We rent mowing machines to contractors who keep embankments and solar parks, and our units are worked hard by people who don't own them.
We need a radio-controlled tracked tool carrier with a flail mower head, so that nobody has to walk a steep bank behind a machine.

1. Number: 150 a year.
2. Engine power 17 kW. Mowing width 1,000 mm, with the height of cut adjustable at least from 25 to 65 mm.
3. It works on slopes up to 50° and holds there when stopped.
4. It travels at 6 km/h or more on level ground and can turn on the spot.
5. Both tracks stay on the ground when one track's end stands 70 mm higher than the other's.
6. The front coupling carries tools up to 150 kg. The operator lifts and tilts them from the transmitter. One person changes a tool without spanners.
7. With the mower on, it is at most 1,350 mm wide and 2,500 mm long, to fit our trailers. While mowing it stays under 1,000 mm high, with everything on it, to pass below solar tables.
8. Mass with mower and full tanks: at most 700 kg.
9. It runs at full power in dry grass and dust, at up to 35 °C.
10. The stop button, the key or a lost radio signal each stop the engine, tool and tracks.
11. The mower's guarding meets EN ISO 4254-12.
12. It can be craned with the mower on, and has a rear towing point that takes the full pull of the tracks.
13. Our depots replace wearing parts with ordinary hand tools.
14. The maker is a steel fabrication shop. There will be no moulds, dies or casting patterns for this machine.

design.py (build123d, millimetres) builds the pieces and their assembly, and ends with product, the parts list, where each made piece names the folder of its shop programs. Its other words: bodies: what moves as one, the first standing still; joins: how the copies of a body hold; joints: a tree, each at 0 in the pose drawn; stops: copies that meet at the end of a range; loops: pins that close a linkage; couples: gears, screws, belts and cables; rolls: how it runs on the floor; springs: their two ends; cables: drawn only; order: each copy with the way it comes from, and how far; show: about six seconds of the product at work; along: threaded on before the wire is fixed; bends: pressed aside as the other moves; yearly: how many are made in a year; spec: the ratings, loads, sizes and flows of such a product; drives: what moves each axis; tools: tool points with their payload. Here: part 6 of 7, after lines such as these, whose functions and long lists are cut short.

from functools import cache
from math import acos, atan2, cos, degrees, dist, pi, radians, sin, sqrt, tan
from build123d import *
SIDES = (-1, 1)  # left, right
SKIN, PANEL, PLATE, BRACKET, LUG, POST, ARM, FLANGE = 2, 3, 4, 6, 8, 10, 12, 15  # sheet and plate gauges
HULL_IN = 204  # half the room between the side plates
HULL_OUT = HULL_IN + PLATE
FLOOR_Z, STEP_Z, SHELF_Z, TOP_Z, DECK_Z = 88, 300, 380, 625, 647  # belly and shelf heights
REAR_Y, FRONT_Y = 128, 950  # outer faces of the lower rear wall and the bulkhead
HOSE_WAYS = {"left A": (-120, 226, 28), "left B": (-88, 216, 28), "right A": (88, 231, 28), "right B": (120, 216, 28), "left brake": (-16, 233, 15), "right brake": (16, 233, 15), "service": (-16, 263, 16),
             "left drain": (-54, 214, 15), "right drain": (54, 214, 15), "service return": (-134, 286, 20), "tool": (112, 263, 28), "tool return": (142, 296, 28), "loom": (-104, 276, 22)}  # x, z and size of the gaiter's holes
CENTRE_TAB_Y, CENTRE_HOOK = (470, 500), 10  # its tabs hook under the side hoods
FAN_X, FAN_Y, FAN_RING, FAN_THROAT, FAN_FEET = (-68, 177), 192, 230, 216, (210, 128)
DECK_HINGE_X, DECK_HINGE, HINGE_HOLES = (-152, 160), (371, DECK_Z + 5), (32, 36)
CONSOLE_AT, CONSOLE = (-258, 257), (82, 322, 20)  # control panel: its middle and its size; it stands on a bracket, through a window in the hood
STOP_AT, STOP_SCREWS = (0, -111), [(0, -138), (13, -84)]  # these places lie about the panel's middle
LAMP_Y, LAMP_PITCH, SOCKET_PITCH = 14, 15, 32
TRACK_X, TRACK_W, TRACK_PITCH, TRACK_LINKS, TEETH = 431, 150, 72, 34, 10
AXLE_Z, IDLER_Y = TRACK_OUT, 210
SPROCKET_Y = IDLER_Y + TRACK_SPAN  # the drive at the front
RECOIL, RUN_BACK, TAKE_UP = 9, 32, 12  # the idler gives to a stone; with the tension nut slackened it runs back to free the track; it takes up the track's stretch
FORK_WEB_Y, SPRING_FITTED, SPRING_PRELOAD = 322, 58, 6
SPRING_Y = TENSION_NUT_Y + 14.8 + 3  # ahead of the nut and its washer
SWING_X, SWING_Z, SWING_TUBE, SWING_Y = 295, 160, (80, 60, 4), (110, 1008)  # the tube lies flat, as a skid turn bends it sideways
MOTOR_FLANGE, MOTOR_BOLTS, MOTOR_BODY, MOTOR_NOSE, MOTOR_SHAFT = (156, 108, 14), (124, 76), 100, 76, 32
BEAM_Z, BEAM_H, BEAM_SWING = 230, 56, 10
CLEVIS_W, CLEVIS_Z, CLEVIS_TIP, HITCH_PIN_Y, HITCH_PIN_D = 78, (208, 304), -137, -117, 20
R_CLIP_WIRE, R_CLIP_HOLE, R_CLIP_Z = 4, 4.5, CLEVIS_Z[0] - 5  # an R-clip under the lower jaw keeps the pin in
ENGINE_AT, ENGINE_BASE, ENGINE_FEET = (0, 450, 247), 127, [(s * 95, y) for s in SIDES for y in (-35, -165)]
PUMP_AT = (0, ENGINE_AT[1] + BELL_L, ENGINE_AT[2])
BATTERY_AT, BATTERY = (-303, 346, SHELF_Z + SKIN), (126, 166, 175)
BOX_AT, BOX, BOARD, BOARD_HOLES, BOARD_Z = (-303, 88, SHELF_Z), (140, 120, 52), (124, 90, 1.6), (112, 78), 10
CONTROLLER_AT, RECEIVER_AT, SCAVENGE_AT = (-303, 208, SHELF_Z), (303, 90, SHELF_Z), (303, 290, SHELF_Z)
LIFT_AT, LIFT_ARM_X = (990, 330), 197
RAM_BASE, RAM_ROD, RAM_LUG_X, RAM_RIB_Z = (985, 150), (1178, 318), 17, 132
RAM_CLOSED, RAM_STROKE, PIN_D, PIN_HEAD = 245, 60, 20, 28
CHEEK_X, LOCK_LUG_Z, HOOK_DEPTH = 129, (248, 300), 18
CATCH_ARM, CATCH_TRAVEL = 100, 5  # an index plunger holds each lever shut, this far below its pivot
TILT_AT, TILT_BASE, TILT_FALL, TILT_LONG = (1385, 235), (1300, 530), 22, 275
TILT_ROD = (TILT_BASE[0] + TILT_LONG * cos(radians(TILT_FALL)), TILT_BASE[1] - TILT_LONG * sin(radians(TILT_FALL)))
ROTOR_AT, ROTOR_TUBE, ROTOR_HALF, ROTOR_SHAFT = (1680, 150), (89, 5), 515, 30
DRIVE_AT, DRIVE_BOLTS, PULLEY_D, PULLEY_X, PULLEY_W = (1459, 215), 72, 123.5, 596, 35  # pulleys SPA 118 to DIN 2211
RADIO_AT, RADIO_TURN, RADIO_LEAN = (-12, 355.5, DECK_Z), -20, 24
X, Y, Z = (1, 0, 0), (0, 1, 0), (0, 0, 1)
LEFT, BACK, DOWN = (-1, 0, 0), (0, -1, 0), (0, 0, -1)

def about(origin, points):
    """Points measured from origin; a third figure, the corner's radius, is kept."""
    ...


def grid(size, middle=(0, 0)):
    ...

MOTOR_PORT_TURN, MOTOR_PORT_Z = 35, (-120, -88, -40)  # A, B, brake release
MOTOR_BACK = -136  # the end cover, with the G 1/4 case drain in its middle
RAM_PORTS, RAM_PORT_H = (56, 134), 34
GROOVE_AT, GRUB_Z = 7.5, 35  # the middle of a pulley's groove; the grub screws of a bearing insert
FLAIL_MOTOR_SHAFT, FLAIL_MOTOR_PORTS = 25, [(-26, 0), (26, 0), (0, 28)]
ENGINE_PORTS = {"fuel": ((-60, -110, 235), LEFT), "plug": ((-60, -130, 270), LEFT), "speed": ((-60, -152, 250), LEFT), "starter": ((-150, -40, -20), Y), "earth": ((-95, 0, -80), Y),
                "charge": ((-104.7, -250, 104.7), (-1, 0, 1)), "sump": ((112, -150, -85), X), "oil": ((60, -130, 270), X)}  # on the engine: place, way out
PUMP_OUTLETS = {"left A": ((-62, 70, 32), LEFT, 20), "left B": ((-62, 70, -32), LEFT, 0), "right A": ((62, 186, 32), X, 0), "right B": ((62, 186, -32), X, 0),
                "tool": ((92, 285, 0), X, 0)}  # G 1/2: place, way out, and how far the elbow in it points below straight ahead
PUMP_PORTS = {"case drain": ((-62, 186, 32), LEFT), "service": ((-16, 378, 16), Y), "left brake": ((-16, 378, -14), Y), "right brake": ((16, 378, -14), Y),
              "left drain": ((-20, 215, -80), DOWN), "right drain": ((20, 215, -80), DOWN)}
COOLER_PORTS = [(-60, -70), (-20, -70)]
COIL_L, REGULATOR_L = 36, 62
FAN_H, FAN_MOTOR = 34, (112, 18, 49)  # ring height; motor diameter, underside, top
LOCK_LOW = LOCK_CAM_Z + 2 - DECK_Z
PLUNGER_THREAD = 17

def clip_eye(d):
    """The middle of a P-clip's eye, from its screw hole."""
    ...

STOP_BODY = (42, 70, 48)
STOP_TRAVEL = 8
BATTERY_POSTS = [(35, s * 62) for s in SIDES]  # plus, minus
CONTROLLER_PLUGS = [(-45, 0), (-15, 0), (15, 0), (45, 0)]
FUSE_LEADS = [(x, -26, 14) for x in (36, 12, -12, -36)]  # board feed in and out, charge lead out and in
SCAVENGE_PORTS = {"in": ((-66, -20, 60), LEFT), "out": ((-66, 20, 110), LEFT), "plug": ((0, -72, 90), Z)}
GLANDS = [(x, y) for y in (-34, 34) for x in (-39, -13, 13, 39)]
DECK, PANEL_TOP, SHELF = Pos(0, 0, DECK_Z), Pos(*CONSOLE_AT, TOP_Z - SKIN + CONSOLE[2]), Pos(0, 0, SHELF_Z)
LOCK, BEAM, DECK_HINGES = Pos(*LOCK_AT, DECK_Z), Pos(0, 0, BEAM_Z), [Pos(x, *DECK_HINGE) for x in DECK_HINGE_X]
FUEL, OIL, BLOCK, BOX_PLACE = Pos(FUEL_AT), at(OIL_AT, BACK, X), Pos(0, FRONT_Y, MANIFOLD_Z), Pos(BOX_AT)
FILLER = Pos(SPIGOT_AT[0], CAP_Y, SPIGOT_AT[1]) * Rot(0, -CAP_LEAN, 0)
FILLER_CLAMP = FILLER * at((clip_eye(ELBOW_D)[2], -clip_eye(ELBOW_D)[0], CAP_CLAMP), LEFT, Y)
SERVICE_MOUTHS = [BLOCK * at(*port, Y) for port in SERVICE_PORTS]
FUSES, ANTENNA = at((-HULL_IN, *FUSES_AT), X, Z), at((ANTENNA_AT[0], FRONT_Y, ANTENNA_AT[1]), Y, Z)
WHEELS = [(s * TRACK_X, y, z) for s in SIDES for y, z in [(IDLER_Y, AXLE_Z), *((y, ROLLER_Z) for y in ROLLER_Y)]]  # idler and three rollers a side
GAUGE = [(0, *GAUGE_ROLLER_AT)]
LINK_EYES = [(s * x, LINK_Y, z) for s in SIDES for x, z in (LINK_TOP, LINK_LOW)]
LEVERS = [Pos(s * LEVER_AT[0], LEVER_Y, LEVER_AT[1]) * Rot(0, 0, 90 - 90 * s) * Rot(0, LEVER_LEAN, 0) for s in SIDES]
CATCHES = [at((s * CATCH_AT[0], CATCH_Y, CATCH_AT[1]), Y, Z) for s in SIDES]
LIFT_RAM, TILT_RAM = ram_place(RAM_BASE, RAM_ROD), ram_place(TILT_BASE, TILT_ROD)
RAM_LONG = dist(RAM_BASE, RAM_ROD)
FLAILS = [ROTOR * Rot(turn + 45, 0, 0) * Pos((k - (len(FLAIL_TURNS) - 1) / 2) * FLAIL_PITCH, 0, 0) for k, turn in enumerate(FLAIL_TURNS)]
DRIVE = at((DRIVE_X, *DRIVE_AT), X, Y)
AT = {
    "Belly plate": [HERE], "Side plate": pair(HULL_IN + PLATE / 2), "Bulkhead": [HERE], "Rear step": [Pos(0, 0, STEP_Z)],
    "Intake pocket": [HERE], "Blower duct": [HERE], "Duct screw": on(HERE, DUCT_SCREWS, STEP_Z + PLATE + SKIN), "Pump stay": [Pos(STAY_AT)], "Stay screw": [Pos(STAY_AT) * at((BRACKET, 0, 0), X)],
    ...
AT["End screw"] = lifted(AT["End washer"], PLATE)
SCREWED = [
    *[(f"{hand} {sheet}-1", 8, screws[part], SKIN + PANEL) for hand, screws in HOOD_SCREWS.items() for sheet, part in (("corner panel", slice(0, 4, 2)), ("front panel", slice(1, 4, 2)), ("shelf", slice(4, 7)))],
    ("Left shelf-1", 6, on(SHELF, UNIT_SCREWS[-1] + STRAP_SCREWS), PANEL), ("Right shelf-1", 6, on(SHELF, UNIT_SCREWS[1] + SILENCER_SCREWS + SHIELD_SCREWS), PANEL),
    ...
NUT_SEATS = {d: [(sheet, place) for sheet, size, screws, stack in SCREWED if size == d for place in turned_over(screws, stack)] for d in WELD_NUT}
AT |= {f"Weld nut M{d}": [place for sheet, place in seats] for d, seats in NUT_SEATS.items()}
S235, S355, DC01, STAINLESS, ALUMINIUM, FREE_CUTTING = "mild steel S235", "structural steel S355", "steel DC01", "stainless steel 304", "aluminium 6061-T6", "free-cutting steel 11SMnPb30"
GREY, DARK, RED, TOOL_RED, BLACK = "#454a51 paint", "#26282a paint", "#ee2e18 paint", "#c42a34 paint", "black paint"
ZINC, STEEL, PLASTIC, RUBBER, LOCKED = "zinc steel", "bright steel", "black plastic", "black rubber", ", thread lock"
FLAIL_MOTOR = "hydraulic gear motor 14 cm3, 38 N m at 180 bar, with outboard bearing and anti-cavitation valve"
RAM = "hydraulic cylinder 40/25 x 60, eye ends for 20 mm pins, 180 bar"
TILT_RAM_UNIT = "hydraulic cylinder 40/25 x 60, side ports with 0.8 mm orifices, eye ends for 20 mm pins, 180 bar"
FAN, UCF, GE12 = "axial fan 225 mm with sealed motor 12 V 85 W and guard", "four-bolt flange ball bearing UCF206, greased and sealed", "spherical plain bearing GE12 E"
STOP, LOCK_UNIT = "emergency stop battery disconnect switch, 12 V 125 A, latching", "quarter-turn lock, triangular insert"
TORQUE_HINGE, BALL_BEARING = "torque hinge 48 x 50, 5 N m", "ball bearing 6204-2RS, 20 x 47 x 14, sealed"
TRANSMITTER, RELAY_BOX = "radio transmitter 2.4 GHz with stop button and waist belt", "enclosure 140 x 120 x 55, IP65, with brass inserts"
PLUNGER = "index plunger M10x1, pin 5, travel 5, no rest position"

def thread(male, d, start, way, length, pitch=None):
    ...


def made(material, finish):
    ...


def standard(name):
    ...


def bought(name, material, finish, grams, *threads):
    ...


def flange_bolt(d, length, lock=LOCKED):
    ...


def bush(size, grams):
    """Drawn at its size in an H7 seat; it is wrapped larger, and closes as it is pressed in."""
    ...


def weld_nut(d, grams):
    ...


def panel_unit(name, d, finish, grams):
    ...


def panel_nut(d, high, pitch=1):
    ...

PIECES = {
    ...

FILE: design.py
    "Weld nut M4": weld_nut(4, 1.6),
    "Weld nut M6": weld_nut(6, 3),
    "Weld nut M8": weld_nut(8, 6),
    "Weld nut M10": weld_nut(10, 11),
    "Post washer": bought("large washer ISO7093 M8, 24 x 2", "mild steel", ZINC, 6),
    "Post screw": standard("ISO4017 M8x16 thread lock"),
    "Blanking plate": made(S235, RED),
    "Blanking screw": flange_bolt(6, 12),
    "Centre hood": made(DC01, GREY),
    "Hood insert": made(DC01, GREY),
    "Centre screw": bought("flat knurled thumb screw M6 x 12, DIN 653, nylon patch thread lock", "steel", ZINC, 20, thread(True, 6, (0, 0, 0), DOWN, 12)),
    "Control panel": made(DC01, GREY),
    "Panel bush": bought("tapped weld bush M6, 12 x 18", S235, STEEL, 12, thread(False, 6, (0, 0, 0), Z, CONSOLE[2] - SKIN)),
    "Panel screw": flange_bolt(6, 12),
    "Panel bracket": made(S235, GREY),
    "Bracket screw": flange_bolt(6, 12),
    "Emergency stop switch": bought(STOP, "PA6", PLASTIC, 330, *[thread(False, 5, (u, v, 0), DOWN, 12) for u, v in about(STOP_AT, STOP_SCREWS)]),
    "Emergency stop knob": bought(STOP, "PA6", "#b81c2c plastic", 45),
    "Stop screw": standard("ISO7045 M5x12"),
    "Key switch": panel_unit("ignition key switch 19 mm, 12 V 10 A", 19, PLASTIC, 45),
    "Key switch nut": panel_nut(19, 4),
    "Push button": panel_unit("square push button 16 mm, 12 V 3 A", 16, "#e8c820 plastic", 12),
    "Push button nut": panel_nut(16, 4),
    "Pilot lamp": panel_unit("LED pilot lamp 8 mm, 12 V", 8, "chrome", 6),
    "Pilot lamp nut": panel_nut(8, 3),
    "Hour meter": bought("snap-in hour meter 48 x 24, 12 V", "ABS", PLASTIC, 35),
    "Blanking plug": bought("snap-in blanking plug for a 12 mm hole, square head", "PA6", PLASTIC, 2),
    "Service socket": bought("flanged socket for the emergency cable control, 7 poles", "PA6", PLASTIC, 30, *[thread(False, 4, (u, v, 0), DOWN, 8) for u, v in grid((SOCKET_PITCH, SOCKET_PITCH))]),
    "Socket screw": standard("ISO7045 M4x10"),
    "Fan deck": made(DC01, GREY),
    "Fan shroud": made(DC01, GREY),
    "Fan": bought(FAN, "PA6-GF30", PLASTIC, 1150),
    "Fan impeller": bought(FAN, "PA6-GF30", PLASTIC, 150),
    "Fan screw": flange_bolt(6, 16, ""),
    "Fan nut": standard("ISO7040 M6"),
    "Grommet": bought("rubber grommet for a 12 mm hole, 12 x 8, 2 mm panel", "rubber EPDM", RUBBER, 1),
    "Fan plug": bought("sealed keyed plug and socket, 2 poles, 15 A, in a clip", "PA6", PLASTIC, 18),
    "Plug screw": standard("ISO7045 M4x8 thread lock"),
    "Fixed hinge leaf": bought(TORQUE_HINGE, "zinc", BLACK, 36),
    "Moving hinge leaf": bought(TORQUE_HINGE, "zinc", BLACK, 28),
    "Hinge screw": standard("ISO7045 M4x10 thread lock"),
    "Lock housing": bought(LOCK_UNIT, "zinc", BLACK, 28, thread(True, 20, (0, 0, 0), DOWN, 16, 1.5)),
    "Lock insert": bought(LOCK_UNIT, "zinc", BLACK, 14, thread(False, 6, (0, 0, LOCK_LOW - 3.8), Z, 11)),
    "Lock cam": bought("cam 42 for a quarter-turn lock", "steel", ZINC, 24),
    "Lock nut": panel_nut(20, 5, 1.5),
    "Cam screw": flange_bolt(6, 10),
    "Screen mesh": made(DC01, DARK),
    "Screen frame": made(DC01, DARK),
    "Latch keeper": bought("keeper for a rubber T-handle latch", STAINLESS, BLACK, 12),
    "Keeper screw": standard("ISO7045 M4x8 thread lock"),
    "Latch bracket": bought("rubber T-handle draw latch", STAINLESS, BLACK, 24),
    "Latch handle": bought("rubber T-handle draw latch", "rubber EPDM", RUBBER, 14),
    "Latch screw": standard("ISO7045 M4x8 thread lock"),
    "Lift arm": made(S355, GREY),
    "Lift tube": made(S355, GREY),
    "Lift lug": made(S355, GREY),
    "Coupling plate": made(S355, GREY),
    "Hinge bush": bush("20 x 23 x 10", 8),
    "Lift pin": made("alloy steel 42CrMo4", ZINC),
    "Hinge pin": made("alloy steel 42CrMo4", ZINC),
    "Ram pin": made("alloy steel 42CrMo4", ZINC),
    "Pin circlip": bought("shaft circlip DIN 471 20 x 1.2", "spring steel", "blackened steel", 1.3),
    "Lift cylinder": bought(RAM, "steel", BLACK, 1800),
    "Lift cylinder rod": bought(RAM, "steel, hard chromed", "chrome", 1130),
    "Tilt cylinder": bought(TILT_RAM_UNIT, "steel", RED, 1800),
    "Tilt cylinder rod": bought(TILT_RAM_UNIT, "steel, hard chromed", "chrome", 1130),
    "Lock lever": made(S355, GREY),
    "Lever knob": bought("snap-on knob 50 for flat bar 25 x 8", "TPE", PLASTIC, 45),
    "Lever bolt": standard("ISO4017 M10x35"),
    "Lever washer": standard("ISO7089 M10"),
    "Lever spring washer": standard("DIN137 M10"),
    "Lever nut": standard("ISO7040 M10"),
    "Index plunger": bought(PLUNGER, "steel", ZINC, 10, thread(True, 10, (0, 0, -1), DOWN, PLUNGER_THREAD - 1, 1)),
    "Index pin": bought(PLUNGER, "steel pin, blackened, with a PA6 knob", PLASTIC, 10),
    "Plunger nut": standard("ISO4035 M10x1"),
    "Bracket cheek": made(S355, TOOL_RED),
    "Bracket tube": made(S355, TOOL_RED),
    "Bracket mast": made(S355, TOOL_RED),
    "Flail hood": made(S235, TOOL_RED),
    "Flail side": made(S355, TOOL_RED),
    "Slot cover": made(S235, TOOL_RED),
    "Head tube": made(S355, TOOL_RED),
    "Head lug": made(S355, TOOL_RED),
    "Head mast": made(S355, TOOL_RED),
    "Skid": made("wear steel 450 HB", BLACK),
    "Skid screw": flange_bolt(10, 25),
    "Flap": made("rubber NBR", RUBBER),
    "Flap bar": made(S235, ZINC),
    "Flap screw": flange_bolt(6, 16),
    "Rotor tube": made(S355, BLACK),
    "Idle stub": made(S355, BLACK),
    "Drive stub": made(S355, BLACK),
    "Flail lug": made(S355, BLACK),
    "Straight knife": made("alloy steel 42CrMo4", "blackened steel"),
    "Y knife": made("alloy steel 42CrMo4", "blackened steel"),
    "Flail bush": made("alloy steel 42CrMo4", "blackened steel"),
    "Flail bolt": standard("ISO4017 M10x35"),
    "Flail nut": standard("ISO7040 M10"),
    "Rotor bearing": bought(UCF, "cast iron", "green paint", 960),
    "Rotor bearing insert": bought(UCF, "bearing steel 100Cr6", STEEL, 140, *[thread(False, 6, Vector(way) * (ROTOR_SHAFT / 2) + Vector(0, 0, GRUB_Z), way, 5) for way in (X, Y)]),
    "Bearing cap": bought("snap-in end cap for UCF206", "PP", PLASTIC, 12),
    "Grub screw": standard("ISO4026 M6x6 thread lock"),
    "Bearing screw": flange_bolt(10, 35),
    "Flail motor": bought(FLAIL_MOTOR, "aluminium", "aluminium", 3600, *[thread(False, 8, (u, v, 0), DOWN, 16) for u, v in grid((DRIVE_BOLTS, DRIVE_BOLTS))]),
    "Flail motor shaft": bought(FLAIL_MOTOR, "alloy steel 42CrMo4", STEEL, 320),
    "Flail motor screw": standard("ISO10642 M8x20 thread lock"),
    "Motor plate": made(S355, TOOL_RED),
    "Slide screw": flange_bolt(10, 25),
    "Jack lug": made(S355, TOOL_RED),
    "Jack screw": standard("ISO4017 M10x90"),
    "Jack nut": standard("ISO4035 M10"),
    "Rotor pulley": bought("V-belt pulley SPA 118, 2 grooves, bore 30 keyed", "cast iron", BLACK, 2300, thread(False, 6, (0, ROTOR_SHAFT / 2, GROOVE_AT), Y, 24)),
    "Motor pulley": bought("V-belt pulley SPA 118, 2 grooves, bore 25 keyed", "cast iron", BLACK, 2350, thread(False, 6, (0, FLAIL_MOTOR_SHAFT / 2, GROOVE_AT), Y, 24)),
    "Pulley screw": standard("ISO4026 M6x12 thread lock"),
    "Pulley key": bought("parallel key DIN6885 A 8 x 7 x 25", "steel C45", STEEL, 10),
    "Drive belt": bought("banded V-belt 2 x XPA 832", "rubber CR", RUBBER, 260),
    "Gauge roller tube": made(S355, BLACK),
    "Gauge roller end": made(S355, BLACK),
    "Gauge roller axle": made("steel C45", ZINC),
    "Guard face": made(DC01, TOOL_RED),
    "Guard top": made(DC01, TOOL_RED),
    "Guard bottom": made(DC01, TOOL_RED),
    "Guard post": made(S235, TOOL_RED),
    "Guard screw": standard("ISO4017 M8x100 thread lock"),
    "Transmitter case": bought(TRANSMITTER, "PA6", PLASTIC, 900),
    "Transmitter frame": bought(TRANSMITTER, "PA6", "#d8b93c plastic", 320),
    "Transmitter grip": bought(TRANSMITTER, "PA6", PLASTIC, 40),
    "Transmitter stick": bought(TRANSMITTER, "PA6", PLASTIC, 30),
    "Transmitter stop": bought(TRANSMITTER, "PA6", "#b81c2c plastic", 15),
    "Transmitter key": bought(TRANSMITTER, "steel", "blackened steel", 20),
    "Transmitter belt": bought(TRANSMITTER, "foam", "#2a2628 plastic", 140),
}
for name, entry in PIECES.items():
    if "bought" not in entry:
        entry["folder"] = name.lower().replace(" ", "_")


def each(*names):
    """All copies of these pieces."""
    return [f"{name}-{k + 1}" for name in names for k in range(len(AT[name]))]


def some(name, *numbers):
    return [f"{name}-{k}" for k in numbers]


def share(k, parts, *names):
    """The k-th of so many equal shares of each piece's copies."""
    return [copy for name in names for copy in each(name)[k * len(AT[name]) // parts:(k + 1) * len(AT[name]) // parts]]


def half(side, *names):
    return share(SIDES.index(side), 2, *names)


def place_of(copy):
    name, number = copy.rsplit("-", 1)
    return AT[name][int(number) - 1]


def port(place, point=(0, 0, 0), way=Z):
    """A point on a placed unit, and the way out of it."""
    start = (place * Pos(point)).position
    return start, (place * Pos(Vector(point) + Vector(way))).position - start


def figures(vector):
    return [round(v, 3) + 0 for v in vector]


def join(how, first, second):
    """Each copy of the longer list with its share of the shorter."""
    count = max(len(first), len(second))
    return [[first[k * len(first) // count], second[k * len(second) // count], how] for k in range(count)]


def welds(*pairs):
    return [seam for first, second in pairs for seam in join("weld", each(*first.split(", ")), each(*second.split(", ")))]


def hinge(name, on, point, axis, **more):
    return {"name": name, "type": "hinge", "on": on, "moves": name, "at": figures(point), "axis": figures(axis), **more}


def slide(name, on, point, axis, travel, **more):
    return {**hinge(name, on, point, axis, range=travel, **more), "type": "slide"}


def stop(joint, value, *between):
    return {"joint": joint, "at": value, "between": list(between)}


def drive(joint, by, rated, peak, speed, **more):
    return {"joint": joint, "by": by, "rated": rated, "peak": peak, "speed": speed, **more}


def put(copies, way, travel):
    return [{"put": copies, "from": figures(Vector(way).normalized()), "travel": travel}]


def lead(copies, *path):
    return [{"put": copies, "path": [figures(move) for move in path]}]


def fit(copies, travel, way=Z, then=None):
    """Each copy comes along an axis of its own, after a move across it if need be; those that come the same way share a step."""
    ways, moves = {}, [Vector(way) * travel, *([then] if then else [])]
    for copy in copies:
        ways.setdefault(tuple(tuple(figures((place_of(copy) * Pos(move)).position - place_of(copy).position)) for move in moves), []).append(copy)
    return [step for path, alike in ways.items() for step in (lead(alike, *path) if then else put(alike, path[0], travel))]


def group(name, first, *steps):
    return [{"group": name, "steps": [{"put": first}, *(step for part in steps for step in part)]}]


HAND = {-1: "left", 1: "right"}
WHEEL_NAMES = [f"{HAND[s]} {name}" for s in SIDES for name in ("idler", "rear roller", "middle roller", "front roller")]
WHEEL_COPIES = [copy for s in SIDES for copy in half(s, "Idler")[:1] + half(s, "Roller")]
HUBS = [copy for s in SIDES for copy in half(s, "Idler hub", "Roller")]
rings = lambda name, k: some(f"Bearing {name} ring", 2 * k + 1, 2 * k + 2)  # of wheel k; the gauge roller is the last
GAUGE_K = len(WHEELS)
ROLLER_KS = {s: range(4 * SIDES.index(s) + 1, 4 * SIDES.index(s) + 4) for s in SIDES}
roller_ends = lambda name, s: share(SIDES.index(s) * 3, 7, name) + share(SIDES.index(s) * 3 + 1, 7, name) + share(SIDES.index(s) * 3 + 2, 7, name)
link_eye = lambda k: share(k, 4, "Link ball", "Link spacer") + some(("Link bolt", "Link screw")[k % 2], k // 2 + 1)
nuts_on = lambda *sheets: [f"Weld nut M{d}-{k + 1}" for d, seats in NUT_SEATS.items() for k, (sheet, place) in enumerate(seats) if sheet in sheets]
VALVE_COPIES = each("Cylinder valve", "Unloading valve", "Tool valve", "Relief valve")
KNIVES = each("Straight knife", "Y knife")  # each swings on its bush, and stands out as the rotor turns
TRANSMITTER_PARTS = each("Transmitter case", "Transmitter frame", "Transmitter grip", "Transmitter stick", "Transmitter stop", "Transmitter key", "Transmitter belt")

BODIES = {
    "hull": each("Belly plate"),
    "engine": each("Crankshaft", "Jaw coupling", "Pump shaft"),
    "beam": each("Beam web", "Beam chord", "Beam face", "Beam doubler", "Beam hub", "Beam bush", "Link nut") + link_eye(0) + link_eye(2),
    "hitch pin": each("Hitch pin", "Hitch handle"), "hitch clip": each("Hitch clip"),
    "lift": each("Lift arm", "Lift tube", "Lift lug", "Coupling plate", "Lever bolt", "Lever washer", "Lever spring washer", "Lever nut", "Index plunger", "Plunger nut", "Hinge bush")
    + each("Bracket cheek", "Bracket tube", "Bracket mast") + some("Ram pin", 2, 3) + some("Pin circlip", 6, 7),  # the bracket hangs on its hooks, and lifts off with the tool once the levers are open
    "lift barrel": each("Lift cylinder"), "lift ram": each("Lift cylinder rod"), "tilt barrel": each("Tilt cylinder"), "tilt ram": each("Tilt cylinder rod"),
    "tilt": each("Flail hood", "Flail side", "Head tube", "Head lug", "Head mast", "Skid", "Skid screw", "Flap", "Flap bar", "Flap screw", "Rotor bearing", "Bearing cap", "Bearing screw", "Flail motor", "Flail motor screw",
                 "Slot cover", "Motor plate", "Slide screw", "Jack lug", "Jack screw", "Jack nut",
                 "Drive belt", "Gauge roller axle", "Guard face", "Guard top", "Guard bottom", "Guard post", "Guard screw") + nuts_on(*each("Flail hood", "Flail side", "Slot cover"))
    + each("Hinge pin") + some("Ram pin", 4) + some("Pin circlip", 3, 4, 8) + share(6, 7, "Roller cap", "Roller screw") + rings("inner", GAUGE_K),
    "flail motor": each("Flail motor shaft", "Motor pulley") + half(1, "Pulley key", "Pulley screw"),
    "rotor": each("Rotor tube", "Idle stub", "Drive stub", "Flail lug", "Flail bush", "Flail bolt", "Flail nut", "Rotor bearing insert", "Grub screw", "Rotor pulley") + half(-1, "Pulley key", "Pulley screw"),
    **{f"flail {k + 1}": [knife] for k, knife in enumerate(KNIVES)},
    "gauge roller": each("Gauge roller tube", "Gauge roller end") + rings("outer", GAUGE_K),
    "deck": each("Fan deck", "Fan shroud", "Fan", "Fan screw", "Fan nut", "Grommet", "Fan plug", "Plug screw", "Moving hinge leaf", "Lock housing", "Lock nut") + share(0, 2, "Hinge screw") + nuts_on("Fan deck-1"),
    "deck lock": each("Lock insert", "Lock cam", "Cam screw"),
    "stop button": each("Emergency stop knob"),
    "transmitter": TRANSMITTER_PARTS,
    **{name: [HUBS[k], *rings("outer", k), *([] if k % 4 else share(k // 4, 2, "Idler"))] for k, name in enumerate(WHEEL_NAMES)},
}
LIFT_WAY, TILT_WAY = LIFT_RAM.x_axis.direction, TILT_RAM.x_axis.direction
DECK_OPEN, LEVER_OPEN, FRAME_SWING, R_CLIP_PULL = 108, 12, 3, 28
JOINTS = [
    hinge("engine", "hull", ENGINE_AT, Y),
    hinge("beam", "hull", (0, 0, BEAM_Z), Y, range=[-BEAM_SWING, BEAM_SWING], holds_by="load"),
    slide("hitch clip", "hull", (0, HITCH_PIN_Y, R_CLIP_Z), Y, [0, R_CLIP_PULL], loose=True),
    slide("hitch pin", "hull", (0, HITCH_PIN_Y, CLEVIS_Z[1]), Z, [0, 120], loose=True, after={"hitch clip": R_CLIP_PULL}),
    hinge("lift", "hull", (0, *LIFT_AT), X, range=[-4.5, 23.5]),
    hinge("lift barrel", "hull", (0, *RAM_BASE), X, range=[-15, 15]),
    slide("lift ram", "lift barrel", (0, *RAM_ROD), LIFT_WAY, [round(RAM_CLOSED - RAM_LONG, 1), round(RAM_CLOSED + RAM_STROKE - RAM_LONG, 1)]),
    hinge("tilt", "lift", (0, *TILT_AT), X, range=[-7, 7]),
    hinge("tilt barrel", "lift", (0, *TILT_BASE), X, range=[-10, 10]),
    slide("tilt ram", "tilt barrel", (0, *TILT_ROD), TILT_WAY, [RAM_CLOSED - TILT_LONG, RAM_CLOSED + RAM_STROKE - TILT_LONG]),
    hinge("flail motor", "tilt", (PULLEY_X, *DRIVE_AT), X),
    hinge("rotor", "tilt", (0, *ROTOR_AT), X),
    *[hinge(f"flail {k + 1}", "rotor", place_of(knife).position, X, slack=True) for k, knife in enumerate(KNIVES)],
    hinge("gauge roller", "tilt", GAUGE[0], X),
    hinge("deck", "hull", (0, *DECK_HINGE), LEFT, range=[0, DECK_OPEN], after={"deck lock": 90}, holds_by=["Moving hinge leaf-1", "Fixed hinge leaf-1"]),
    hinge("deck lock", "deck", LOCK.position, Z, range=[0, 90], holds_by=["Lock insert-1", "Lock housing-1"]),
    slide("stop button", "hull", place_of("Emergency stop knob-1").position, DOWN, [0, STOP_TRAVEL - 2], holds_by=["Emergency stop knob-1", "Emergency stop switch-1"]),
    slide("transmitter", "hull", RADIO_AT, Z, [0, 400], loose=True),
    *[hinge(name, name.split()[0] + (" frame" if k % 4 else " fork"), WHEELS[k], LEFT) for k, name in enumerate(WHEEL_NAMES)],
]
LOOPS = [{"between": ["lift ram", "lift"], "at": figures((0, *RAM_ROD)), "axis": X}, {"between": ["tilt ram", "tilt"], "at": figures((0, *TILT_ROD)), "axis": X}]
STOPS = [stop("beam", s * BEAM_SWING, "Beam chord-2", *half(-s, "Beam buffer")) for s in SIDES]  # a hard knock squeezes the buffer until the beam meets the side plate's edge
STOPS += [stop("deck", 0, "Fan deck-1", "Right hood-1"), stop("deck", DECK_OPEN, "Fan-1", "Centre hood-1")]
COUPLES = [{"follows": "rotor", "drive": "flail motor", "between": ["Rotor pulley-1", "Motor pulley-1"], "belt": "Drive belt-1"}]
SPRINGS = []
RAM_FORCE = (13700, 22600)  # N at 180 bar: pulling, pushing
DRIVES = [  # the engine drives tracks, rams and flail motor through the oil, and a ram's "brake" is its pair of poppet valves
    drive("engine", each("Engine", "Crankshaft"), 45, 46, 3600 * 6),
    drive("lift ram", each("Lift cylinder", "Lift cylinder rod"), *RAM_FORCE, 20, brake=True),
    drive("tilt ram", each("Tilt cylinder", "Tilt cylinder rod"), RAM_FORCE[0], RAM_FORCE[0], 20, brake=True),
    drive("flail motor", each("Flail motor", "Flail motor shaft"), 32, 38, 2800 * 6),
]
for s, hand in HAND.items():
    k, x = SIDES.index(s), s * TRACK_X
    BODIES |= {
        f"{hand} sprocket": half(s, "Track motor shaft", "Sprocket key", "Sprocket hub", "Sprocket", "Sprocket screw") + some("End washer", k + 1) + some("End screw", k + 1),
        f"{hand} frame": half(s, "Pivot ring", "Pivot bush", "Pivot cheek", "Swing arm", "Arm end", "Outrigger", "Roller cheek", "Outer cheek", "Roller bridge", "Spring wall", "Recoil spring", "Roller axle") + link_eye(2 * k + 1)
        + half(s, "Track")
        + roller_ends("Roller cap", s) + roller_ends("Roller screw", s) + [copy for w in ROLLER_KS[s] for copy in rings("inner", w) + some("Bearing spacer", w + 1)],
        f"{hand} fork": half(s, "Fork leg", "Fork web", "Tension screw", "Tension lock nut", "Tension nut", "Spring seat", "Spring sleeve", "Preload nut", "Idler axle", "Idler cap", "Idler washer", "Idler screw")
        + rings("inner", 4 * k) + some("Bearing spacer", 4 * k + 1),
        f"{hand} link": half(s, "Link", "Link bearing"),
        f"{hand} lever": half(s, "Lock lever", "Lever knob"),
        f"{hand} catch": half(s, "Index pin"),
        f"{hand} fan": half(s, "Fan impeller"),
    }
    JOINTS += [
        hinge(f"{hand} sprocket", "hull", (x, SPROCKET_Y, AXLE_Z), LEFT),
        hinge(f"{hand} frame", "hull", (s * SWING_X, SPROCKET_Y, AXLE_Z), X, range=[-FRAME_SWING, FRAME_SWING], holds_by="load"),
        slide(f"{hand} fork", f"{hand} frame", (x, IDLER_Y, AXLE_Z), Y, [0, RECOIL]),
        {**hinge(f"{hand} link", "beam", LINK_EYES[2 * k], Y, range={"tilt": [-8, 8], "lean": [-8, 8], "turn": [-25, 25]}), "type": "ball"},
        hinge(f"{hand} lever", "lift", LEVERS[k].position, (0, -s, 0), range=[0, LEVER_OPEN], after={f"{hand} catch": CATCH_TRAVEL}, holds_by=half(s, "Index pin", "Lock lever")),
        slide(f"{hand} catch", "lift", CATCHES[k].position, Y, [0, CATCH_TRAVEL], holds_by=half(s, "Index pin", "Index plunger")),
        hinge(f"{hand} fan", "deck", (FAN_X[k], FAN_Y, DECK_Z), Z),
    ]
    LOOPS += [{"between": [f"{hand} link", f"{hand} frame"], "type": "ball", "at": figures(LINK_EYES[2 * k + 1]), "axis": Y}]
    STOPS += [stop(f"{hand} fork", 0, *half(s, "Preload nut", "Spring wall")), stop(f"{hand} fork", RECOIL, *half(s, "Spring sleeve", "Spring wall")),
              stop(f"{hand} lever", 0, *half(s, "Lock lever", "Bracket cheek")), stop(f"{hand} lever", LEVER_OPEN, *half(s, "Lock lever", "Lift arm"))]
    COUPLES += [{"follows": WHEEL_NAMES[w], "drive": f"{hand} sprocket", "between": [WHEEL_COPIES[w], f"Sprocket-{k + 1}"], "belt": f"Track-{k + 1}"} for w in (4 * k, *ROLLER_KS[s])]
    SPRINGS += [{"copy": f"Recoil spring-{k + 1}", "from": [f"{hand} fork", [x, SPRING_Y, AXLE_Z]], "to": [f"{hand} frame", [x, SPRING_Y + SPRING_FITTED, AXLE_Z]]}]
    DRIVES += [drive(f"{hand} sprocket", half(s, "Track motor", "Track motor shaft"), 350, 400, 162 * 6, brake=True), drive(f"{hand} fan", half(s, "Fan", "Fan impeller"), 0.2, 0.3, 2800 * 6)]

# Welds: MAG fillets with a throat of 0.7 x the thinner plate, and 5 at most; the tanks' seams run all round and are leak-tested; TIG on the exhaust;
# spot welds on mesh, hood insert and shrouds; projection welds on the nuts; capacitor-discharge welds on the studs.
# The beam pin is welded on the pivot plate's front face only, so that no bead stands under the beam's hub.
# That hub is welded to the web's front face before the box is closed, left and right only, so that no bead stands under the chords.
# The welded rotor is balanced in two planes to G 6.3 (ISO 21940-11), by washers welded to its tube
JOINS = welds(
    ("Side plate", "Belly plate"), ("Side plate", "Bulkhead"), ("Bulkhead", "Belly plate"), ("Side plate", "Rear step"), ("Rear step", "Belly plate"), ("Motor doubler", "Side plate"), ("Motor doubler", "Belly plate"), ("Motor doubler", "Bulkhead"), ("Engine bed", "Belly plate"),
    ("Rear post", "Side plate"), ("Rear post", "Rear step"), ("Rear post", "Rear rail"), ("Front post", "Bulkhead"), ("Left shelf, Right shelf", "Side plate"), ("Gusset", "Side plate"), ("Gusset", "Left shelf, Right shelf"),
    ("Left front panel, Right front panel", "Side plate"), ("Left front panel, Right front panel", "Left shelf, Right shelf"), ("Ram lug", "Belly plate"), ("Ram lug", "Bulkhead"),
    ("Intake pocket", "Belly plate"), ("Intake pocket", "Rear step"), ("Pump stay", "Belly plate"), ("Pump stay", "Bulkhead"), ("Filler stay", "Left front panel"),
    ("Hitch lug", "Intake pocket"), ("Hitch lug", "Rear step"), ("Hitch lug", "Hitch bar"), ("Hitch lug", "Pivot plate"), ("Beam pin", "Pivot plate"), ("Beam pin", "Intake pocket"),
    ("Clevis cheek", "Clevis"), ("Hitch handle", "Hitch pin"), ("Beam chord", "Beam web"), ("Beam face", "Beam chord"), ("Beam doubler", "Beam web"), ("Beam hub", "Beam web"), ("Beam face", "Beam hub"), ("Trunnion", "Trunnion flange"),
    ("Pivot cheek", "Pivot ring"), ("Pivot cheek", "Swing arm"), ("Arm end", "Swing arm"), ("Outrigger", "Swing arm"), ("Outrigger", "Roller cheek"),
    ("Roller cheek", "Roller bridge"), ("Outer cheek", "Roller bridge"), ("Spring wall", "Roller cheek"), ("Spring wall", "Outer cheek"), ("Spring wall", "Roller bridge"), ("Fork leg", "Fork web"), ("Idler", "Idler hub"),
    ("Exhaust pipe", "Exhaust flange"), ("Exhaust pipe", "Exhaust bellows"), ("Exhaust bellows", "Silencer"), ("Jack lug", "Motor plate"),
    ("Fuel tank lid, Fuel tank wall", "Fuel tank tray"), ("Fuel tank wall", "Fuel tank lid"), ("Oil tank lid, Oil tank floor", "Oil tank tray"), ("Oil tank floor", "Oil tank lid"),
    ("Oil tank baffle", "Oil tank tray"), ("Oil tank baffle, Suction stub", "Oil tank floor"), ("Tank foot", "Fuel tank tray, Oil tank tray"), ("Filler spigot", "Fuel tank lid"),
    ("Hood insert", "Centre hood"), ("Panel bush", "Control panel"), ("Screen mesh", "Screen frame"), ("Fan shroud", "Fan deck"),
    ("Lift arm", "Lift tube"), ("Lift arm", "Coupling plate"), ("Lift lug", "Lift tube"), ("Lift lug", "Coupling plate"),
    ("Flail side", "Flail hood"), ("Flail side", "Head tube"), ("Head lug", "Head tube"), ("Head lug", "Flail hood"), ("Head mast", "Head tube"), ("Head mast", "Flail hood"),
    ("Idle stub, Drive stub", "Rotor tube"), ("Flail lug", "Rotor tube"), ("Gauge roller end", "Gauge roller tube"), ("Guard top, Guard bottom, Guard post", "Guard face"), ("Guard top", "Guard bottom"))
JOINS += join("weld", each("Tank boss"), each("Fuel tank wall", "Fuel tank lid", *["Oil tank floor"] * 3, *["Oil tank lid"] * 2)) + join("weld", each("Bracket mast"), ["Bracket tube-1"])
JOINS += join("weld", each("Beam face"), each("Beam chord")[::-1]) + [seam for tube in each("Bracket tube") for seam in join("weld", each("Bracket cheek"), [tube])]
wall_of = lambda place: "Bulkhead-1" if place.position.Y > FRONT_Y - PLATE else f"Side plate-{1 + (place.position.X > 0)}"
JOINS += [[wall_of(place_of(stud)), stud, "weld"] for stud in each("Wall stud")] + [[sheet, nut, "weld"] for sheet in dict.fromkeys(row[0] for row in SCREWED) for nut in nuts_on(sheet)]
JOINS += (join("press", each("Beam bush"), each("Beam hub")) + join("press", each("Pivot bush"), each("Pivot ring")) + join("press", each("Hinge bush"), each("Lift arm", "Bracket cheek"))
          + join("press", each("Link bearing"), each("Link")) + join("press", each("Bearing outer ring")[:2 * GAUGE_K], HUBS) + join("press", rings("outer", GAUGE_K), each("Gauge roller end"))
          + join("clamp", each("Hose clip"), each("Filler elbow")) + join("clamp", each("Edge trim"), each("Side plate"))
          + join("press", each("Filler elbow"), each("Filler spigot", "Filler cap"))  # pushed on, and squeezed by the hose clips
          + join("snap", each("Lever knob"), each("Lock lever")) + join("snap", each("Bearing cap"), ["Rotor bearing-1"])
          + join("snap", each("Small hose end", "Drain hose end", "Large hose end"), each("Small coupler", "Drain coupler", "Large coupler"))  # locked by the couplers' balls and sleeves
          + join("snap", each("Hour meter", "Blanking plug"), each("Control panel")) + join("snap", each("Grommet"), each("Fan deck")) + join("glue", each("Battery pad"), each("Battery strap"))
          + join("snap", each("Pin circlip"), each("Lift pin", "Hinge pin", "Ram pin")) + join("snap", each("Trunnion circlip"), each("Trunnion")))


def nutted(sheet):
    """A sheet gets its weld nuts before it goes anywhere."""
    return group(sheet.lower(), [sheet], fit(nuts_on(sheet), 20))


def put_nutted(sheet, way, travel):
    return nutted(sheet) + put([f"@{sheet.lower()}"], way, travel)

def on_wall(copies):
    """What sits on the hull's walls comes straight from outside, or down through the open hull."""
    outside = [copy for copy in copies if abs(place_of(copy).position.X) > HULL_IN or place_of(copy).position.Y > FRONT_Y - PLATE]
    steps = fit(outside, 300)
    for s in SIDES:
        steps += lead([copy for copy in copies if copy not in outside and s * place_of(copy).position.X > 0], (-s * 40, 0, 0), (0, 100, 0), (0, 0, 600))
    return steps


def wheel_steps(k):
    """A wheel with its two bearings and the spacer between their inner rings."""
    inner, outer = rings("inner", k), rings("outer", k)
    return put([inner[0], outer[0]], LEFT, 30) + put(some("Bearing spacer", k + 1), X, 100) + put([inner[1], outer[1]], X, 30)


def track_steps(s):
    """The motor, the track frame with its wheels, the sprocket, the link and the track of one side."""
    k, hand, out, own = SIDES.index(s), HAND[s], (s, 0, 0), lambda *names: half(s, *names)
    steps = put(own("Track motor", "Track motor shaft"), out, 400)
    steps += group(f"{hand} trunnion", own("Trunnion flange"), put(own("Trunnion"), out, 40)) + put([f"@{hand} trunnion"], out, 300) + fit(own("Motor bolt"), 60)
    steps += group(f"{hand} fork", own("Fork web"), put(own("Fork leg"), Z, 60), put(own("Tension screw"), BACK, 330), *[put(own(name), Y, 180) for name in ("Tension lock nut", "Tension nut", "Spring seat", "Spring sleeve", "Recoil spring")])
    steps += group(f"{hand} idler", own("Idler hub"), fit(own("Idler"), 40), wheel_steps(4 * k), fit(own("Idler cap"), 30))
    rollers = []
    for n, w in enumerate(ROLLER_KS[s], 3 * k):
        steps += group(WHEEL_NAMES[w], [WHEEL_COPIES[w]], wheel_steps(w), put(some("Roller axle", n + 1), X, 130), fit(share(n, 7, "Roller cap"), 30))
        rollers += put([f"@{WHEEL_NAMES[w]}"], DOWN, 120)
    steps += group(f"{hand} frame", own("Swing arm"), put(own("Arm end"), BACK, 30), put(own("Pivot cheek"), Z, 120), put(own("Pivot ring"), out, 120), put(own("Outrigger"), out, 80),
                   *[put(own(name), out, 130) for name in ("Roller cheek", "Roller bridge", "Outer cheek")],
                   put(own("Spring wall"), DOWN, 140), put(own("Pivot bush"), out, 120), put([f"@{hand} fork"], BACK, 350), put(own("Preload nut"), Y, 60), put([f"@{hand} idler"], BACK, 200),
                   put(own("Idler axle"), out, 150), fit(own("Idler washer"), 12), fit(own("Idler screw"), 140), rollers, fit(roller_ends("Roller screw", s), 30))
    steps += put([f"@{hand} frame"], out, 300) + put(own("Thrust ring"), out, 160) + put(own("Trunnion circlip"), out, 160) + put(own("Sprocket key"), DOWN, 40)
    steps += put(own("Sprocket hub"), out, 100) + put(own("Sprocket"), out, 100) + fit(own("Sprocket screw"), 60) + fit(some("End washer", k + 1), 40) + fit(some("End screw", k + 1), 50)
    spacers = own("Link spacer")
    steps += group(f"{hand} link", own("Link"), *[put(share(2 * k + e, 4, "Link bearing", "Link ball"), Y, 30) for e in (0, 1)])
    steps += put(spacers[1::2], BACK, 40) + put([f"@{hand} link"], BACK, 60) + put(spacers[::2], BACK, 40) + fit(own("Link bolt", "Link screw"), 70) + fit(own("Link nut"), 40)
    return steps + [{"put": own("Track"), "in_place": "wound"}]  # the endless track goes on together with its sprocket, while the idler is run back


def hull_steps():
    steps = [{"put": each("Belly plate")}] + put(each("Engine bed"), Z, 300) + put_nutted("Bulkhead-1", Z, 300) + put(each("Ram lug"), Z, 600) + put(each("Front post"), Y, 300)
    for k, s in enumerate(SIDES):
        steps += put_nutted(f"Side plate-{k + 1}", (s, 0, 0), 100)
    steps += put(each("Motor doubler"), Z, 600) + lead(each("Pump stay"), (0, -40, 0), (0, 0, 600)) + put_nutted("Rear step-1", BACK, 200) + put(each("Intake pocket"), BACK, 200) + put(each("Hitch lug"), BACK, 200) + put(each("Pivot plate"), DOWN, 250) + put(each("Hitch bar"), BACK, 60) + put(each("Beam pin"), BACK, 220)
    for s, hand in HAND.items():
        steps += put(half(s, "Rear post"), (s, 0, 0), 100) + put_nutted(f"{hand.title()} shelf-1", (s, 0, 0), 250) + put(half(s, "Gusset"), DOWN, 320) + put_nutted(f"{hand.title()} front panel-1", Y, 300)
    steps += put(each("Filler stay"), Y, 100) + put_nutted("Rear rail-1", Z, 150) + on_wall(each("Wall stud")) + put(each("Beam buffer"), DOWN, 250) + fit(each("Buffer nut"), 60)
    steps += [step for s in SIDES for step in put(half(s, "Hatch cover"), (s, 0, 0), 250)] + fit(each("Hatch screw"), 250) + put(each("Hose gaiter"), Y, 300) + put(each("Gaiter bar"), Y, 300) + fit(each("Gaiter screw"), 60)
    steps += group("beam", each("Beam web"), put(each("Beam hub"), BACK, 70), put(each("Beam doubler"), BACK, 30), put(each("Beam chord"), Y, 150), put(each("Beam face"), Y, 150), fit(each("Beam bush"), 50))
    steps += put(["@beam"], BACK, 250) + fit(["End washer-3"], 60) + fit(["End screw-3"], 60)
    steps += group("clevis", each("Clevis"), *[put(half(s, "Clevis cheek"), (s, 0, 0), 30) for s in SIDES]) + put(["@clevis"], BACK, 60) + fit(each("Clevis screw"), 110)
    return steps + group("hitch pin", each("Hitch pin"), put(each("Hitch handle"), Z, 30)) + put(["@hitch pin"], Z, 420) + lead(each("Hitch clip"), (0, R_CLIP_PULL, 0), (0, 0, -150))


def power_steps():
    """Engine and pumps, valves, tanks, exhaust, coolers and electrics."""
    steps = on_wall(each("Loom clip", "Hose P-clip", "Lead clip", "Fuel clip", "Fuse holder")) + on_wall(each("Stud nut")) + fit(each("Antenna"), 60) + fit(each("Antenna nut"), 30)
    steps += group("power unit", each("Engine", "Crankshaft"), put(each("Jaw coupling"), Y, 100), put(each("Bell housing"), Y, 120), fit(each("Bell screw"), 130), put(each("Pump stack", "Pump shaft"), Y, 80),
                  *[lead(half(s, "Pump screw"), (0, 32, 0), (s * 150, 0, 0)) for s in SIDES], fit(each("Pump elbow"), 100))
    steps += lead(["@power unit"], (0, 0, 220), (0, -35, 0), (0, 0, 400)) + fit(each("Engine screw"), 80) + lead(each("Stay screw"), (30, 0, 0), (0, 0, 200), (0, -60, 0), (0, 0, 300))
    steps += lead(each("Blower duct"), (0, 0, 15), (0, -200, 0)) + fit(each("Duct screw"), 400)
    steps += [step for k, s in enumerate(SIDES) for step in lead(some("Edge trim", k + 1), (0, 0, 40), (s * 300, 0, 0))]
    steps += group("valve block", each("Manifold"), fit(each("Gallery plug", "Hose elbow", "Lowering valve", "Service nipple", "Small coupler", "Drain coupler", "Large coupler"), 40), fit(VALVE_COPIES, 80))
    steps += put(["@valve block"], Y, 300) + fit(each("Manifold screw"), 110)
    steps += group("oil tank", each("Oil tank tray"), fit(each("Oil tank floor"), 40, BACK), fit(each("Oil tank baffle"), 140), fit(each("Oil tank lid"), 260),
                   fit(each("Tank boss")[2:] + share(1, 2, "Tank foot") + each("Suction stub"), 30), fit(each("Hose nipple", "Drain plug", "Return filter", "Oil breather"), 30))
    steps += lead(["@oil tank"], (0, -40, 0), (0, 0, 400)) + fit(share(1, 2, "Tank screw"), 60)
    steps += group("exhaust", each("Exhaust pipe"), put(each("Exhaust flange"), BACK, 30), put(each("Exhaust bellows"), X, 30), put(each("Silencer"), X, 40))
    steps += put(each("Exhaust gasket"), Y, 40) + lead(["@exhaust"], (0, 25, 0), (0, 0, 45), (350, 0, 0)) + lead(each("Exhaust screw"), (0, 25, 0), (-45, 0, 0), (0, 0, 300)) + fit(each("Foot bush"), 300) + fit(each("Silencer screw"), 300)
    steps += lead(each("Heat shield"), (0, 0, 45), (15, 0, 0), (0, 0, 300)) + fit(each("Shield screw"), 300)
    steps += group("fuel tank", each("Fuel tank tray"), fit(each("Fuel tank lid"), 220), fit(each("Fuel tank wall"), 40, X), fit(some("Tank boss", 1, 2) + share(0, 2, "Tank foot") + each("Filler spigot"), 60), fit(each("Fuel pick-up", "Fuel gauge"), 30))
    steps += lead(["@fuel tank"], (0, -75, 0), (0, 0, 42), (-300, 0, 0)) + fit(share(0, 2, "Tank screw"), 50) + put(["Hose clip-1"], Y, 100) + put(each("Filler elbow"), Y, 100)
    steps += fit(each("Filler clamp"), 60, port(FILLER_CLAMP.inverse() * FILLER)[1]) + fit(each("Clamp screw"), 30) + fit(each("Clamp nut"), 70) + fit(["Hose clip-2"], 40) + fit(each("Filler cap"), 40)
    steps += group("relay box", each("Relay box"), put(each("Relay board"), Z, 70), fit(each("Board screw"), 70), put(each("Relay box lid"), Z, 30), fit(each("Lid screw"), 30))
    steps += put(["@relay box"], Z, 320) + put(each("Battery tray"), Z, 320) + put(each("Battery", "Valve controller", "Radio receiver", "Scavenge unit"), Z, 320)
    steps += group("strap", each("Battery strap"), put(each("Battery pad"), DOWN, 200)) + put(["@strap"], Z, 320) + fit(each("Strap screw", "Unit screw"), 320)
    steps += put_nutted("Cross channel-1", Z, 150) + fit(each("Cross screw"), 40) + put(each("Air filter"), Z, 200) + fit(each("Filter screw"), 40)
    return steps + put_nutted("Cooler tray-1", Z, 150) + fit(each("Tray screw"), 30) + put(each("Oil cooler"), Z, 170) + fit(each("Cooler screw"), 150)


def cover_steps():
    steps = []
    for s, hand in HAND.items():
        steps += put_nutted(f"{hand.title()} corner panel-1", BACK, 100) + fit(half(s, "Post washer"), 30) + fit(half(s, "Post screw"), 30)
    steps += group("control panel", each("Control panel"), fit(each("Panel bush"), 40), put(each("Emergency stop switch"), DOWN, 60), put(each("Service socket"), DOWN, 40), fit(each("Stop screw"), 60),
                   fit(each("Emergency stop knob", "Socket screw", "Key switch", "Push button", "Pilot lamp", "Hour meter", "Blanking plug"), 60), fit(each("Key switch nut", "Push button nut", "Pilot lamp nut"), 60))
    steps += group("panel", each("Panel bracket"), put(["@control panel"], Z, 100), fit(each("Panel screw"), 120)) + lead(["@panel"], (-10, 0, 0), (0, 0, 200)) + fit(each("Bracket screw"), 250)
    steps += nutted("Blanking plate-1") + group("left hood", each("Left hood"), put(["@blanking plate-1"], DOWN, 40), fit(each("Blanking screw"), 30))
    steps += lead(["@left hood"], (-4, 0, 75), (-250, 0, 250)) + lead(each("Right hood"), (20, 0, 0), (250, 0, 250)) + fit(each("Hood washer"), 30) + fit(each("Hood screw"), 30)
    steps += group("centre hood", each("Centre hood"), fit(each("Hood insert"), 120, DOWN))
    steps += [{**lead(["@centre hood"], (0, CENTRE_HOOK + 1, 0), (0, 0, 150))[0], "turn": {"at": [0, CENTRE_TAB_Y[0] - 6, TOP_Z], "axis": X, "angle": 8}}] + fit(each("Centre screw"), 30)
    steps += group("deck", each("Fan deck"), fit(nuts_on("Fan deck-1"), 20), put(each("Fan shroud"), DOWN, 60), put(each("Lock housing", "Lock insert"), Z, 40), fit(each("Lock nut"), 40), put(each("Lock cam"), DOWN, 30), fit(each("Cam screw"), 30),
                   *[put(half(s, "Fan", "Fan impeller"), Z, 60) for s in SIDES], fit(each("Fan screw"), 60), fit(each("Fan nut"), 30), put(each("Grommet", "Fan plug"), Z, 60), fit(each("Plug screw"), 60))
    steps += lead(["@deck"], (0, 10, 0), (0, 0, 150)) + [step for s in SIDES for step in put(half(s, "Fixed hinge leaf", "Moving hinge leaf"), Z, 100)] + fit(each("Hinge screw"), 100)
    steps += group("screen", each("Screen frame"), fit(nuts_on("Screen frame-1"), 20), put(each("Screen mesh"), (0, -1, 1), 60), put(each("Latch keeper"), Z, 30), fit(each("Keeper screw"), 40)) + lead(["@screen"], (0, 0, 20), (0, -150, 0))
    return steps + [step for s in SIDES for step in put(half(s, "Latch bracket", "Latch handle"), Z, 80)] + fit(each("Latch screw"), 80)


def tool_steps():
    """The lift, the flail head on its bracket, and the levers that lock it to the coupling plate."""
    steps = group("lift", each("Coupling plate"), put(each("Lift arm"), BACK, 100), put(each("Lift tube"), Z, 150), put(each("Lift lug"), DOWN, 200), fit(share(0, 2, "Hinge bush"), 30))
    steps += put(each("Lift cylinder", "Lift cylinder rod"), LIFT_WAY, 200) + lead(["Ram pin-1"], (60, 0, 0), (0, 0, 120), (0, 300, 0)) + lead(["Pin circlip-5"], (-20, 0, 0), (0, 0, 120), (0, 300, 0))
    steps += put(["@lift"], Y, 300) + fit(each("Lift pin"), 60) + lead(["Ram pin-2"], (60, 0, 0), (0, -60, 0), (0, 0, 400)) + lead(["Pin circlip-6"], (-20, 0, 0), (0, -45, 0), (0, 0, 400))
    steps += [step for k, s in enumerate(SIDES) for step in lead(some("Pin circlip", k + 1), (-s * 20, 0, 0), (0, 130, 0), (0, 0, 400))]
    flails = []
    for k, place in enumerate(FLAILS):
        steps += group(f"knife set {k + 1}", some("Flail bush", k + 1), fit(some("Straight knife", k + 1), 20), fit(some("Y knife", 2 * k + 1, 2 * k + 2), 20))
        flails += put([f"@knife set {k + 1}"], port(place)[1], 60)
    steps += group("rotor", each("Rotor tube"), fit(each("Idle stub", "Drive stub"), 60), fit(each("Flail lug"), 60), flails,
                   fit(each("Flail bolt"), 37, then=(0, 100, 0)), fit(each("Flail nut"), 14, then=(0, 100, 0)))
    inner, outer = rings("inner", GAUGE_K), rings("outer", GAUGE_K)
    steps += group("gauge roller", each("Gauge roller tube"), fit(each("Gauge roller end"), 50), *[put([inner[k], outer[k]], (s, 0, 0), 30) for k, s in enumerate(SIDES)], put(each("Gauge roller axle"), X, 1100), fit(share(6, 7, "Roller cap"), 30))
    steps += group("guard", each("Guard face"), *[put(each(name), LEFT, 30) for name in ("Guard top", "Guard bottom", "Guard post")])
    steps += group("bracket", ["Bracket cheek-1"], put(each("Bracket tube"), X, 60), put(["Bracket cheek-2"], X, 60), put(each("Bracket mast"), Z, 100), fit(share(1, 2, "Hinge bush"), 30))
    steps += [step for sheet in each("Flail side", "Slot cover") for step in nutted(sheet)] + group("jack", each("Jack screw"), fit(each("Jack nut"), 100, DOWN))
    steps += group("flail drive", each("Motor plate"), put(each("Jack lug"), LEFT, 30), put(each("Flail motor", "Flail motor shaft"), LEFT, 120), fit(each("Flail motor screw"), 100))
    steps += group("flail head", each("Flail hood"), fit(nuts_on("Flail hood-1"), 20), put(each("Head tube"), BACK, 60), *[put([f"@flail side-{k + 1}"], (s, 0, 0), 60) for k, s in enumerate(SIDES)], put(each("Head lug", "Head mast"), Z, 250),
                   put(["@rotor"], DOWN, 300), put(["@slot cover-1"], DOWN, 150), put(["@slot cover-2"], DOWN, 150),
                   *[put(half(s, "Rotor bearing", "Rotor bearing insert"), (s, 0, 0), 100) for s in SIDES], fit(each("Bearing screw"), 100), fit(each("Grub screw"), 30), fit(each("Bearing cap"), 30),
                   lead(["@flail drive"], (-100, 0, 0), (0, 0, 250)), fit(each("Slide screw"), 150), put(["@jack"], BACK, 120), fit(each("Pulley key"), 30, X), put(each("Rotor pulley", "Motor pulley"), X, 60), fit(each("Pulley screw"), 50),
                   [{"put": each("Drive belt"), "in_place": "wound"}],  # laid over the pulleys while the motor is slid forward on its plate
                   put(["@guard"], X, 120), fit(each("Guard screw"), 120), *[put(half(s, "Skid"), DOWN, 120) for s in SIDES], fit(each("Skid screw"), 120),
                   put(["@gauge roller"], DOWN, 120), fit(share(6, 7, "Roller screw"), 120), *[fit(each(name), 40) for name in ("Flap", "Flap bar", "Flap screw")],
                   put(["@bracket"], BACK, 200), fit(each("Hinge pin"), 60), put(each("Tilt cylinder", "Tilt cylinder rod"), Z, 150), fit(some("Ram pin", 3, 4), 60), fit(some("Pin circlip", 3, 4, 7, 8), 20))
    steps += lead(["@flail head"], (0, 0, HOOK_DEPTH + 1), (0, 200, 0))  # levers and plungers may go on first: a tool is hung on past the opened levers
    for k, s in enumerate(SIDES):
        steps += [{**put(half(s, "Lock lever"), Z, 400)[0], "turn": {"at": figures(LEVERS[k].position), "axis": [0, -s, 0], "angle": LEVER_OPEN}}]
    steps += put(each("Lever washer"), Z, 300) + fit(each("Lever bolt"), 60) + fit(each("Lever spring washer"), 30) + fit(each("Lever nut"), 30) + fit(each("Lever knob"), 60)
    for s, hand in HAND.items():
        steps += group(f"{hand} plunger", half(s, "Index plunger", "Index pin"), fit(half(s, "Plunger nut"), 30, DOWN)) + put([f"@{hand} plunger"], Y, 60)
    return steps + fit(each("Small hose end", "Drain hose end", "Large hose end"), 100)


def cable(d, finish, start, points, end, on="hull"):
    """From one port to another through the points, each a place or (place, way); "on" is the body, or a body for each of them."""
    run = [start, *(p if len(p) == 2 else (p, None) for p in points), (end[0], -Vector(end[1]))]
    places = [Vector(p) for p, _ in run]
    steps = [(b - a).normalized() for a, b in zip(places, places[1:])]
    ways = [steps[k - 1] + steps[k] if way is None else Vector(way) for k, (_, way) in enumerate(run)]
    bodies = [on] * len(run) if isinstance(on, str) else on
    return {"d": d, "finish": finish, "through": [[body, figures(p), figures(way.normalized())] for body, p, way in zip(bodies, places, ways)]}


engine_port = lambda name: port(Pos(ENGINE_AT), *ENGINE_PORTS[name])
pump_port = lambda name: port(Pos(PUMP_AT), *PUMP_PORTS[name])
scavenge_port = lambda name: port(Pos(SCAVENGE_AT), *SCAVENGE_PORTS[name])
cooler_port = lambda k, n: port(AT["Oil cooler"][k], (*COOLER_PORTS[n], -16), DOWN)
tip = lambda copy, length: port(place_of(copy), (0, 0, length))
inside = lambda copy, length: figures(tip(copy, length)[0])
ram_port = lambda ram, k, way: port(ram, Vector(RAM_PORTS[k], 0, 0) + Vector(way) * RAM_PORT_H, way)
plug = lambda k: port(Pos(CONTROLLER_AT), (*CONTROLLER_PLUGS[k], 52))
terminal = lambda k: port(BOX_PLACE, (*GLANDS[k], BOARD_Z + BOARD[2] + 9))
gland = lambda k, way=Z: ((BOX_PLACE * Pos(*GLANDS[k], BOX[2] + 18)).position, way)
post = lambda k: port(Pos(BATTERY_AT), (*BATTERY_POSTS[k], BATTERY[2] + 6))
stop_terminal = lambda s: port(place_of("Emergency stop switch-1"), (0, s * 18, -STOP_BODY[2] - 12), DOWN)
under_panel = lambda place, deep=28: port(PANEL_TOP, (*place, -deep), DOWN)
elbow = lambda k: port(AT["Hose elbow"][k], (28, 0, 20), X)
nipple = lambda k: port(SERVICE_MOUTHS[k], (0, 0, 20 if k else REGULATOR_L))
outlet = lambda name: port(AT["Pump elbow"][list(PUMP_OUTLETS).index(name)], (28, 0, 20), X)
gaiter = lambda name: (HOSE_WAYS[name][0], FRONT_Y + PLATE / 2, HOSE_WAYS[name][1])
valve_plug = lambda copy: port(place_of(copy), (28, 0, COIL_L * (2 if "Cylinder" in copy else 1) - 5), X)
fuse = lambda k: port(FUSES, FUSE_LEADS[k], BACK)
through_clips = lambda clips, d, way=Y: [((clip * Pos(clip_eye(d))).position + Vector(way) * s, way) for clip in clips for s in (-7, 7)]
flail_port = lambda k: port(DRIVE, (*FLAIL_MOTOR_PORTS[k], -126), DOWN)


def motor_drain(s):
    return (s * (HULL_OUT + MOTOR_BACK + 3), SPROCKET_Y, AXLE_Z), (-s, 0, 0)


def motor_port(s, k):
    way = Vector(0, -cos(radians(MOTOR_PORT_TURN)), sin(radians(MOTOR_PORT_TURN)))
    return Vector(s * (HULL_OUT + MOTOR_PORT_Z[k]), SPROCKET_Y, AXLE_Z) + way * (MOTOR_BODY / 2 - 3), way


# Supply: one rail of 12 V, from the battery (30 Ah) and the engine's alternator (50 A, fused 60 A, 10 mm2), which charges it directly. The emergency
# stop switch (125 A) lies in the battery's plus lead; behind it hang the starter (100 A, 16 mm2) and the relay board (35 A, fused 40 A, 6 mm2). Its fuses feed:
#   key switch, lamps, hour meter, button and service socket (1 A) - panel lead
#   engine controller, injection, speed and oil sensors, start solenoid (6 A) - engine lead, switched by the two run relays in series
#   valve controller (9.5 A) - controller lead, switched by the run relays; through the loom it drives the pumps' four coils, the brake release
#     and the eleven coils of the valve block (1.2 A each, seven at most at one time, and 0.8 A for the tool's relief valve); the speed lead brings it the engine's rpm
#   radio receiver (0.3 A) - receiver lead with CAN and the safety contacts, which lie in the run relays' coil circuit; it closes them only after it has read a force-guided break contact of each run relay as closed
#   both fans (7 A each) and the scavenge pump (4 A) - a lead each; one 16 A relay switches the left fan, another the right fan and the pump
# Stop button, key or loss of radio drop both run relays: the engine dies, the pumps centre, the tool stops and the brakes close. There are no encoders.
# Nose-down past a set angle the valve controller blocks lifting; unless the lift has floated for 5 s, it also centres the pumps gently and lets the lift float until it has.
# Oil, at 3,600 rpm:
#   each swashplate pump drives its track motor in a closed circuit, 36 L/min at 140 bar: 162 rpm, 7 km/h; the charge pump releases the brakes.
#     Each motor's case drains through the pumps' case to the tank, so that no pressure stands behind its brake piston or on its shaft seal
#   the 12 cm3 pump feeds the tool valve, 41 L/min at 180 bar: 2,800 rpm at the flail motor; its return goes through both coolers and the filter.
#     While the tool is off its relief valve stands open, and the oil goes round at 5 bar
#   the 0.5 cm3 pump feeds the four cylinder valves, 1.6 L/min, and is unloaded while they are shut: each ram goes out, in, holds or floats.
#     The lowering valve lets the lift down at 21 mm/s under any load, and orifices damp the tilt ram
# Tracks and tool share the engine's 17 kW: when its speed droops, the controller swings the pumps back. Mowing at 3 km/h takes 3 kW, and leaves the tool its 12.
# The 1/2 inch pressure hoses are compact two-wire ones to EN 857 2SC, bent to R90 or more; the return hoses EN 854 2TE, R70; the thin ones thermoplastic, R30.
LIVE, LOOM, HOSE, SLEEVE = "red plastic", "black plastic", "black rubber", "black fabric"
PUMP_SPLIT, VALVE_SPLIT = (-194, 540, 300), (-112, 1012, 426)
FAN_TOP, FAN_RUN = DECK_Z + FAN_MOTOR[2] - 3, [(-198, 336, 590), (-222, 290, 585), (-224, 215, 566), (-240, 110, 530)]
COIL_RUNS = [[(-161, 584, 311), (-80, 605, 331)], [(-166, 602, 315), (-80, 653, 332)], [(-170, 621, 321), (-80, 715, 333)], [(-171, 630, 333), (-88, 728, 349), (-56, 766, 337)],
             [(-177, 631, 344), (-64, 736, 362), (-41, 800, 355), (-50, 861, 336), (-50, 894, 317)]]
VALVE_RUNS = [[(-135, 1063, 454), (-148, 1089, 515)], [(-84, 1064, 434), (-3, 1083, 468), (9, 1093, 518)], [(-128, 1060, 442), (-140, 1088, 480)], [(-80, 1069, 426), (-8, 1084, 447), (4, 1093, 480)],
              [(-88, 1052, 439), (-23, 1061, 469)], [(-81, 1054, 431), (19, 1061, 463)], [(-77, 1055, 421), (59, 1061, 457)]]
CABLES = [  # inside the hull
    cable(9, LIVE, post(0), [(-296, 263, 605), (-341, 227, 573), (-328, 192, 514), (-277, 167, 522)], stop_terminal(1)),
    cable(9, LIVE, stop_terminal(-1), [(-243, 142, 525), (-206, 174, 473), (-178, 195, 401), (-176, 207, 212), (-179, 269, 152), (-184, 426, 136), (-163, 471, 191)], engine_port("starter")),
    cable(9, LOOM, post(1), [(-250, 379, 605), (-221, 326, 572), (-217, 281, 496), (-205, 256, 460), (-177, 225, 397), (-159, 225, 201), (-160, 285, 136), (-173, 472, 125), (-125, 501, 151)], engine_port("earth")),
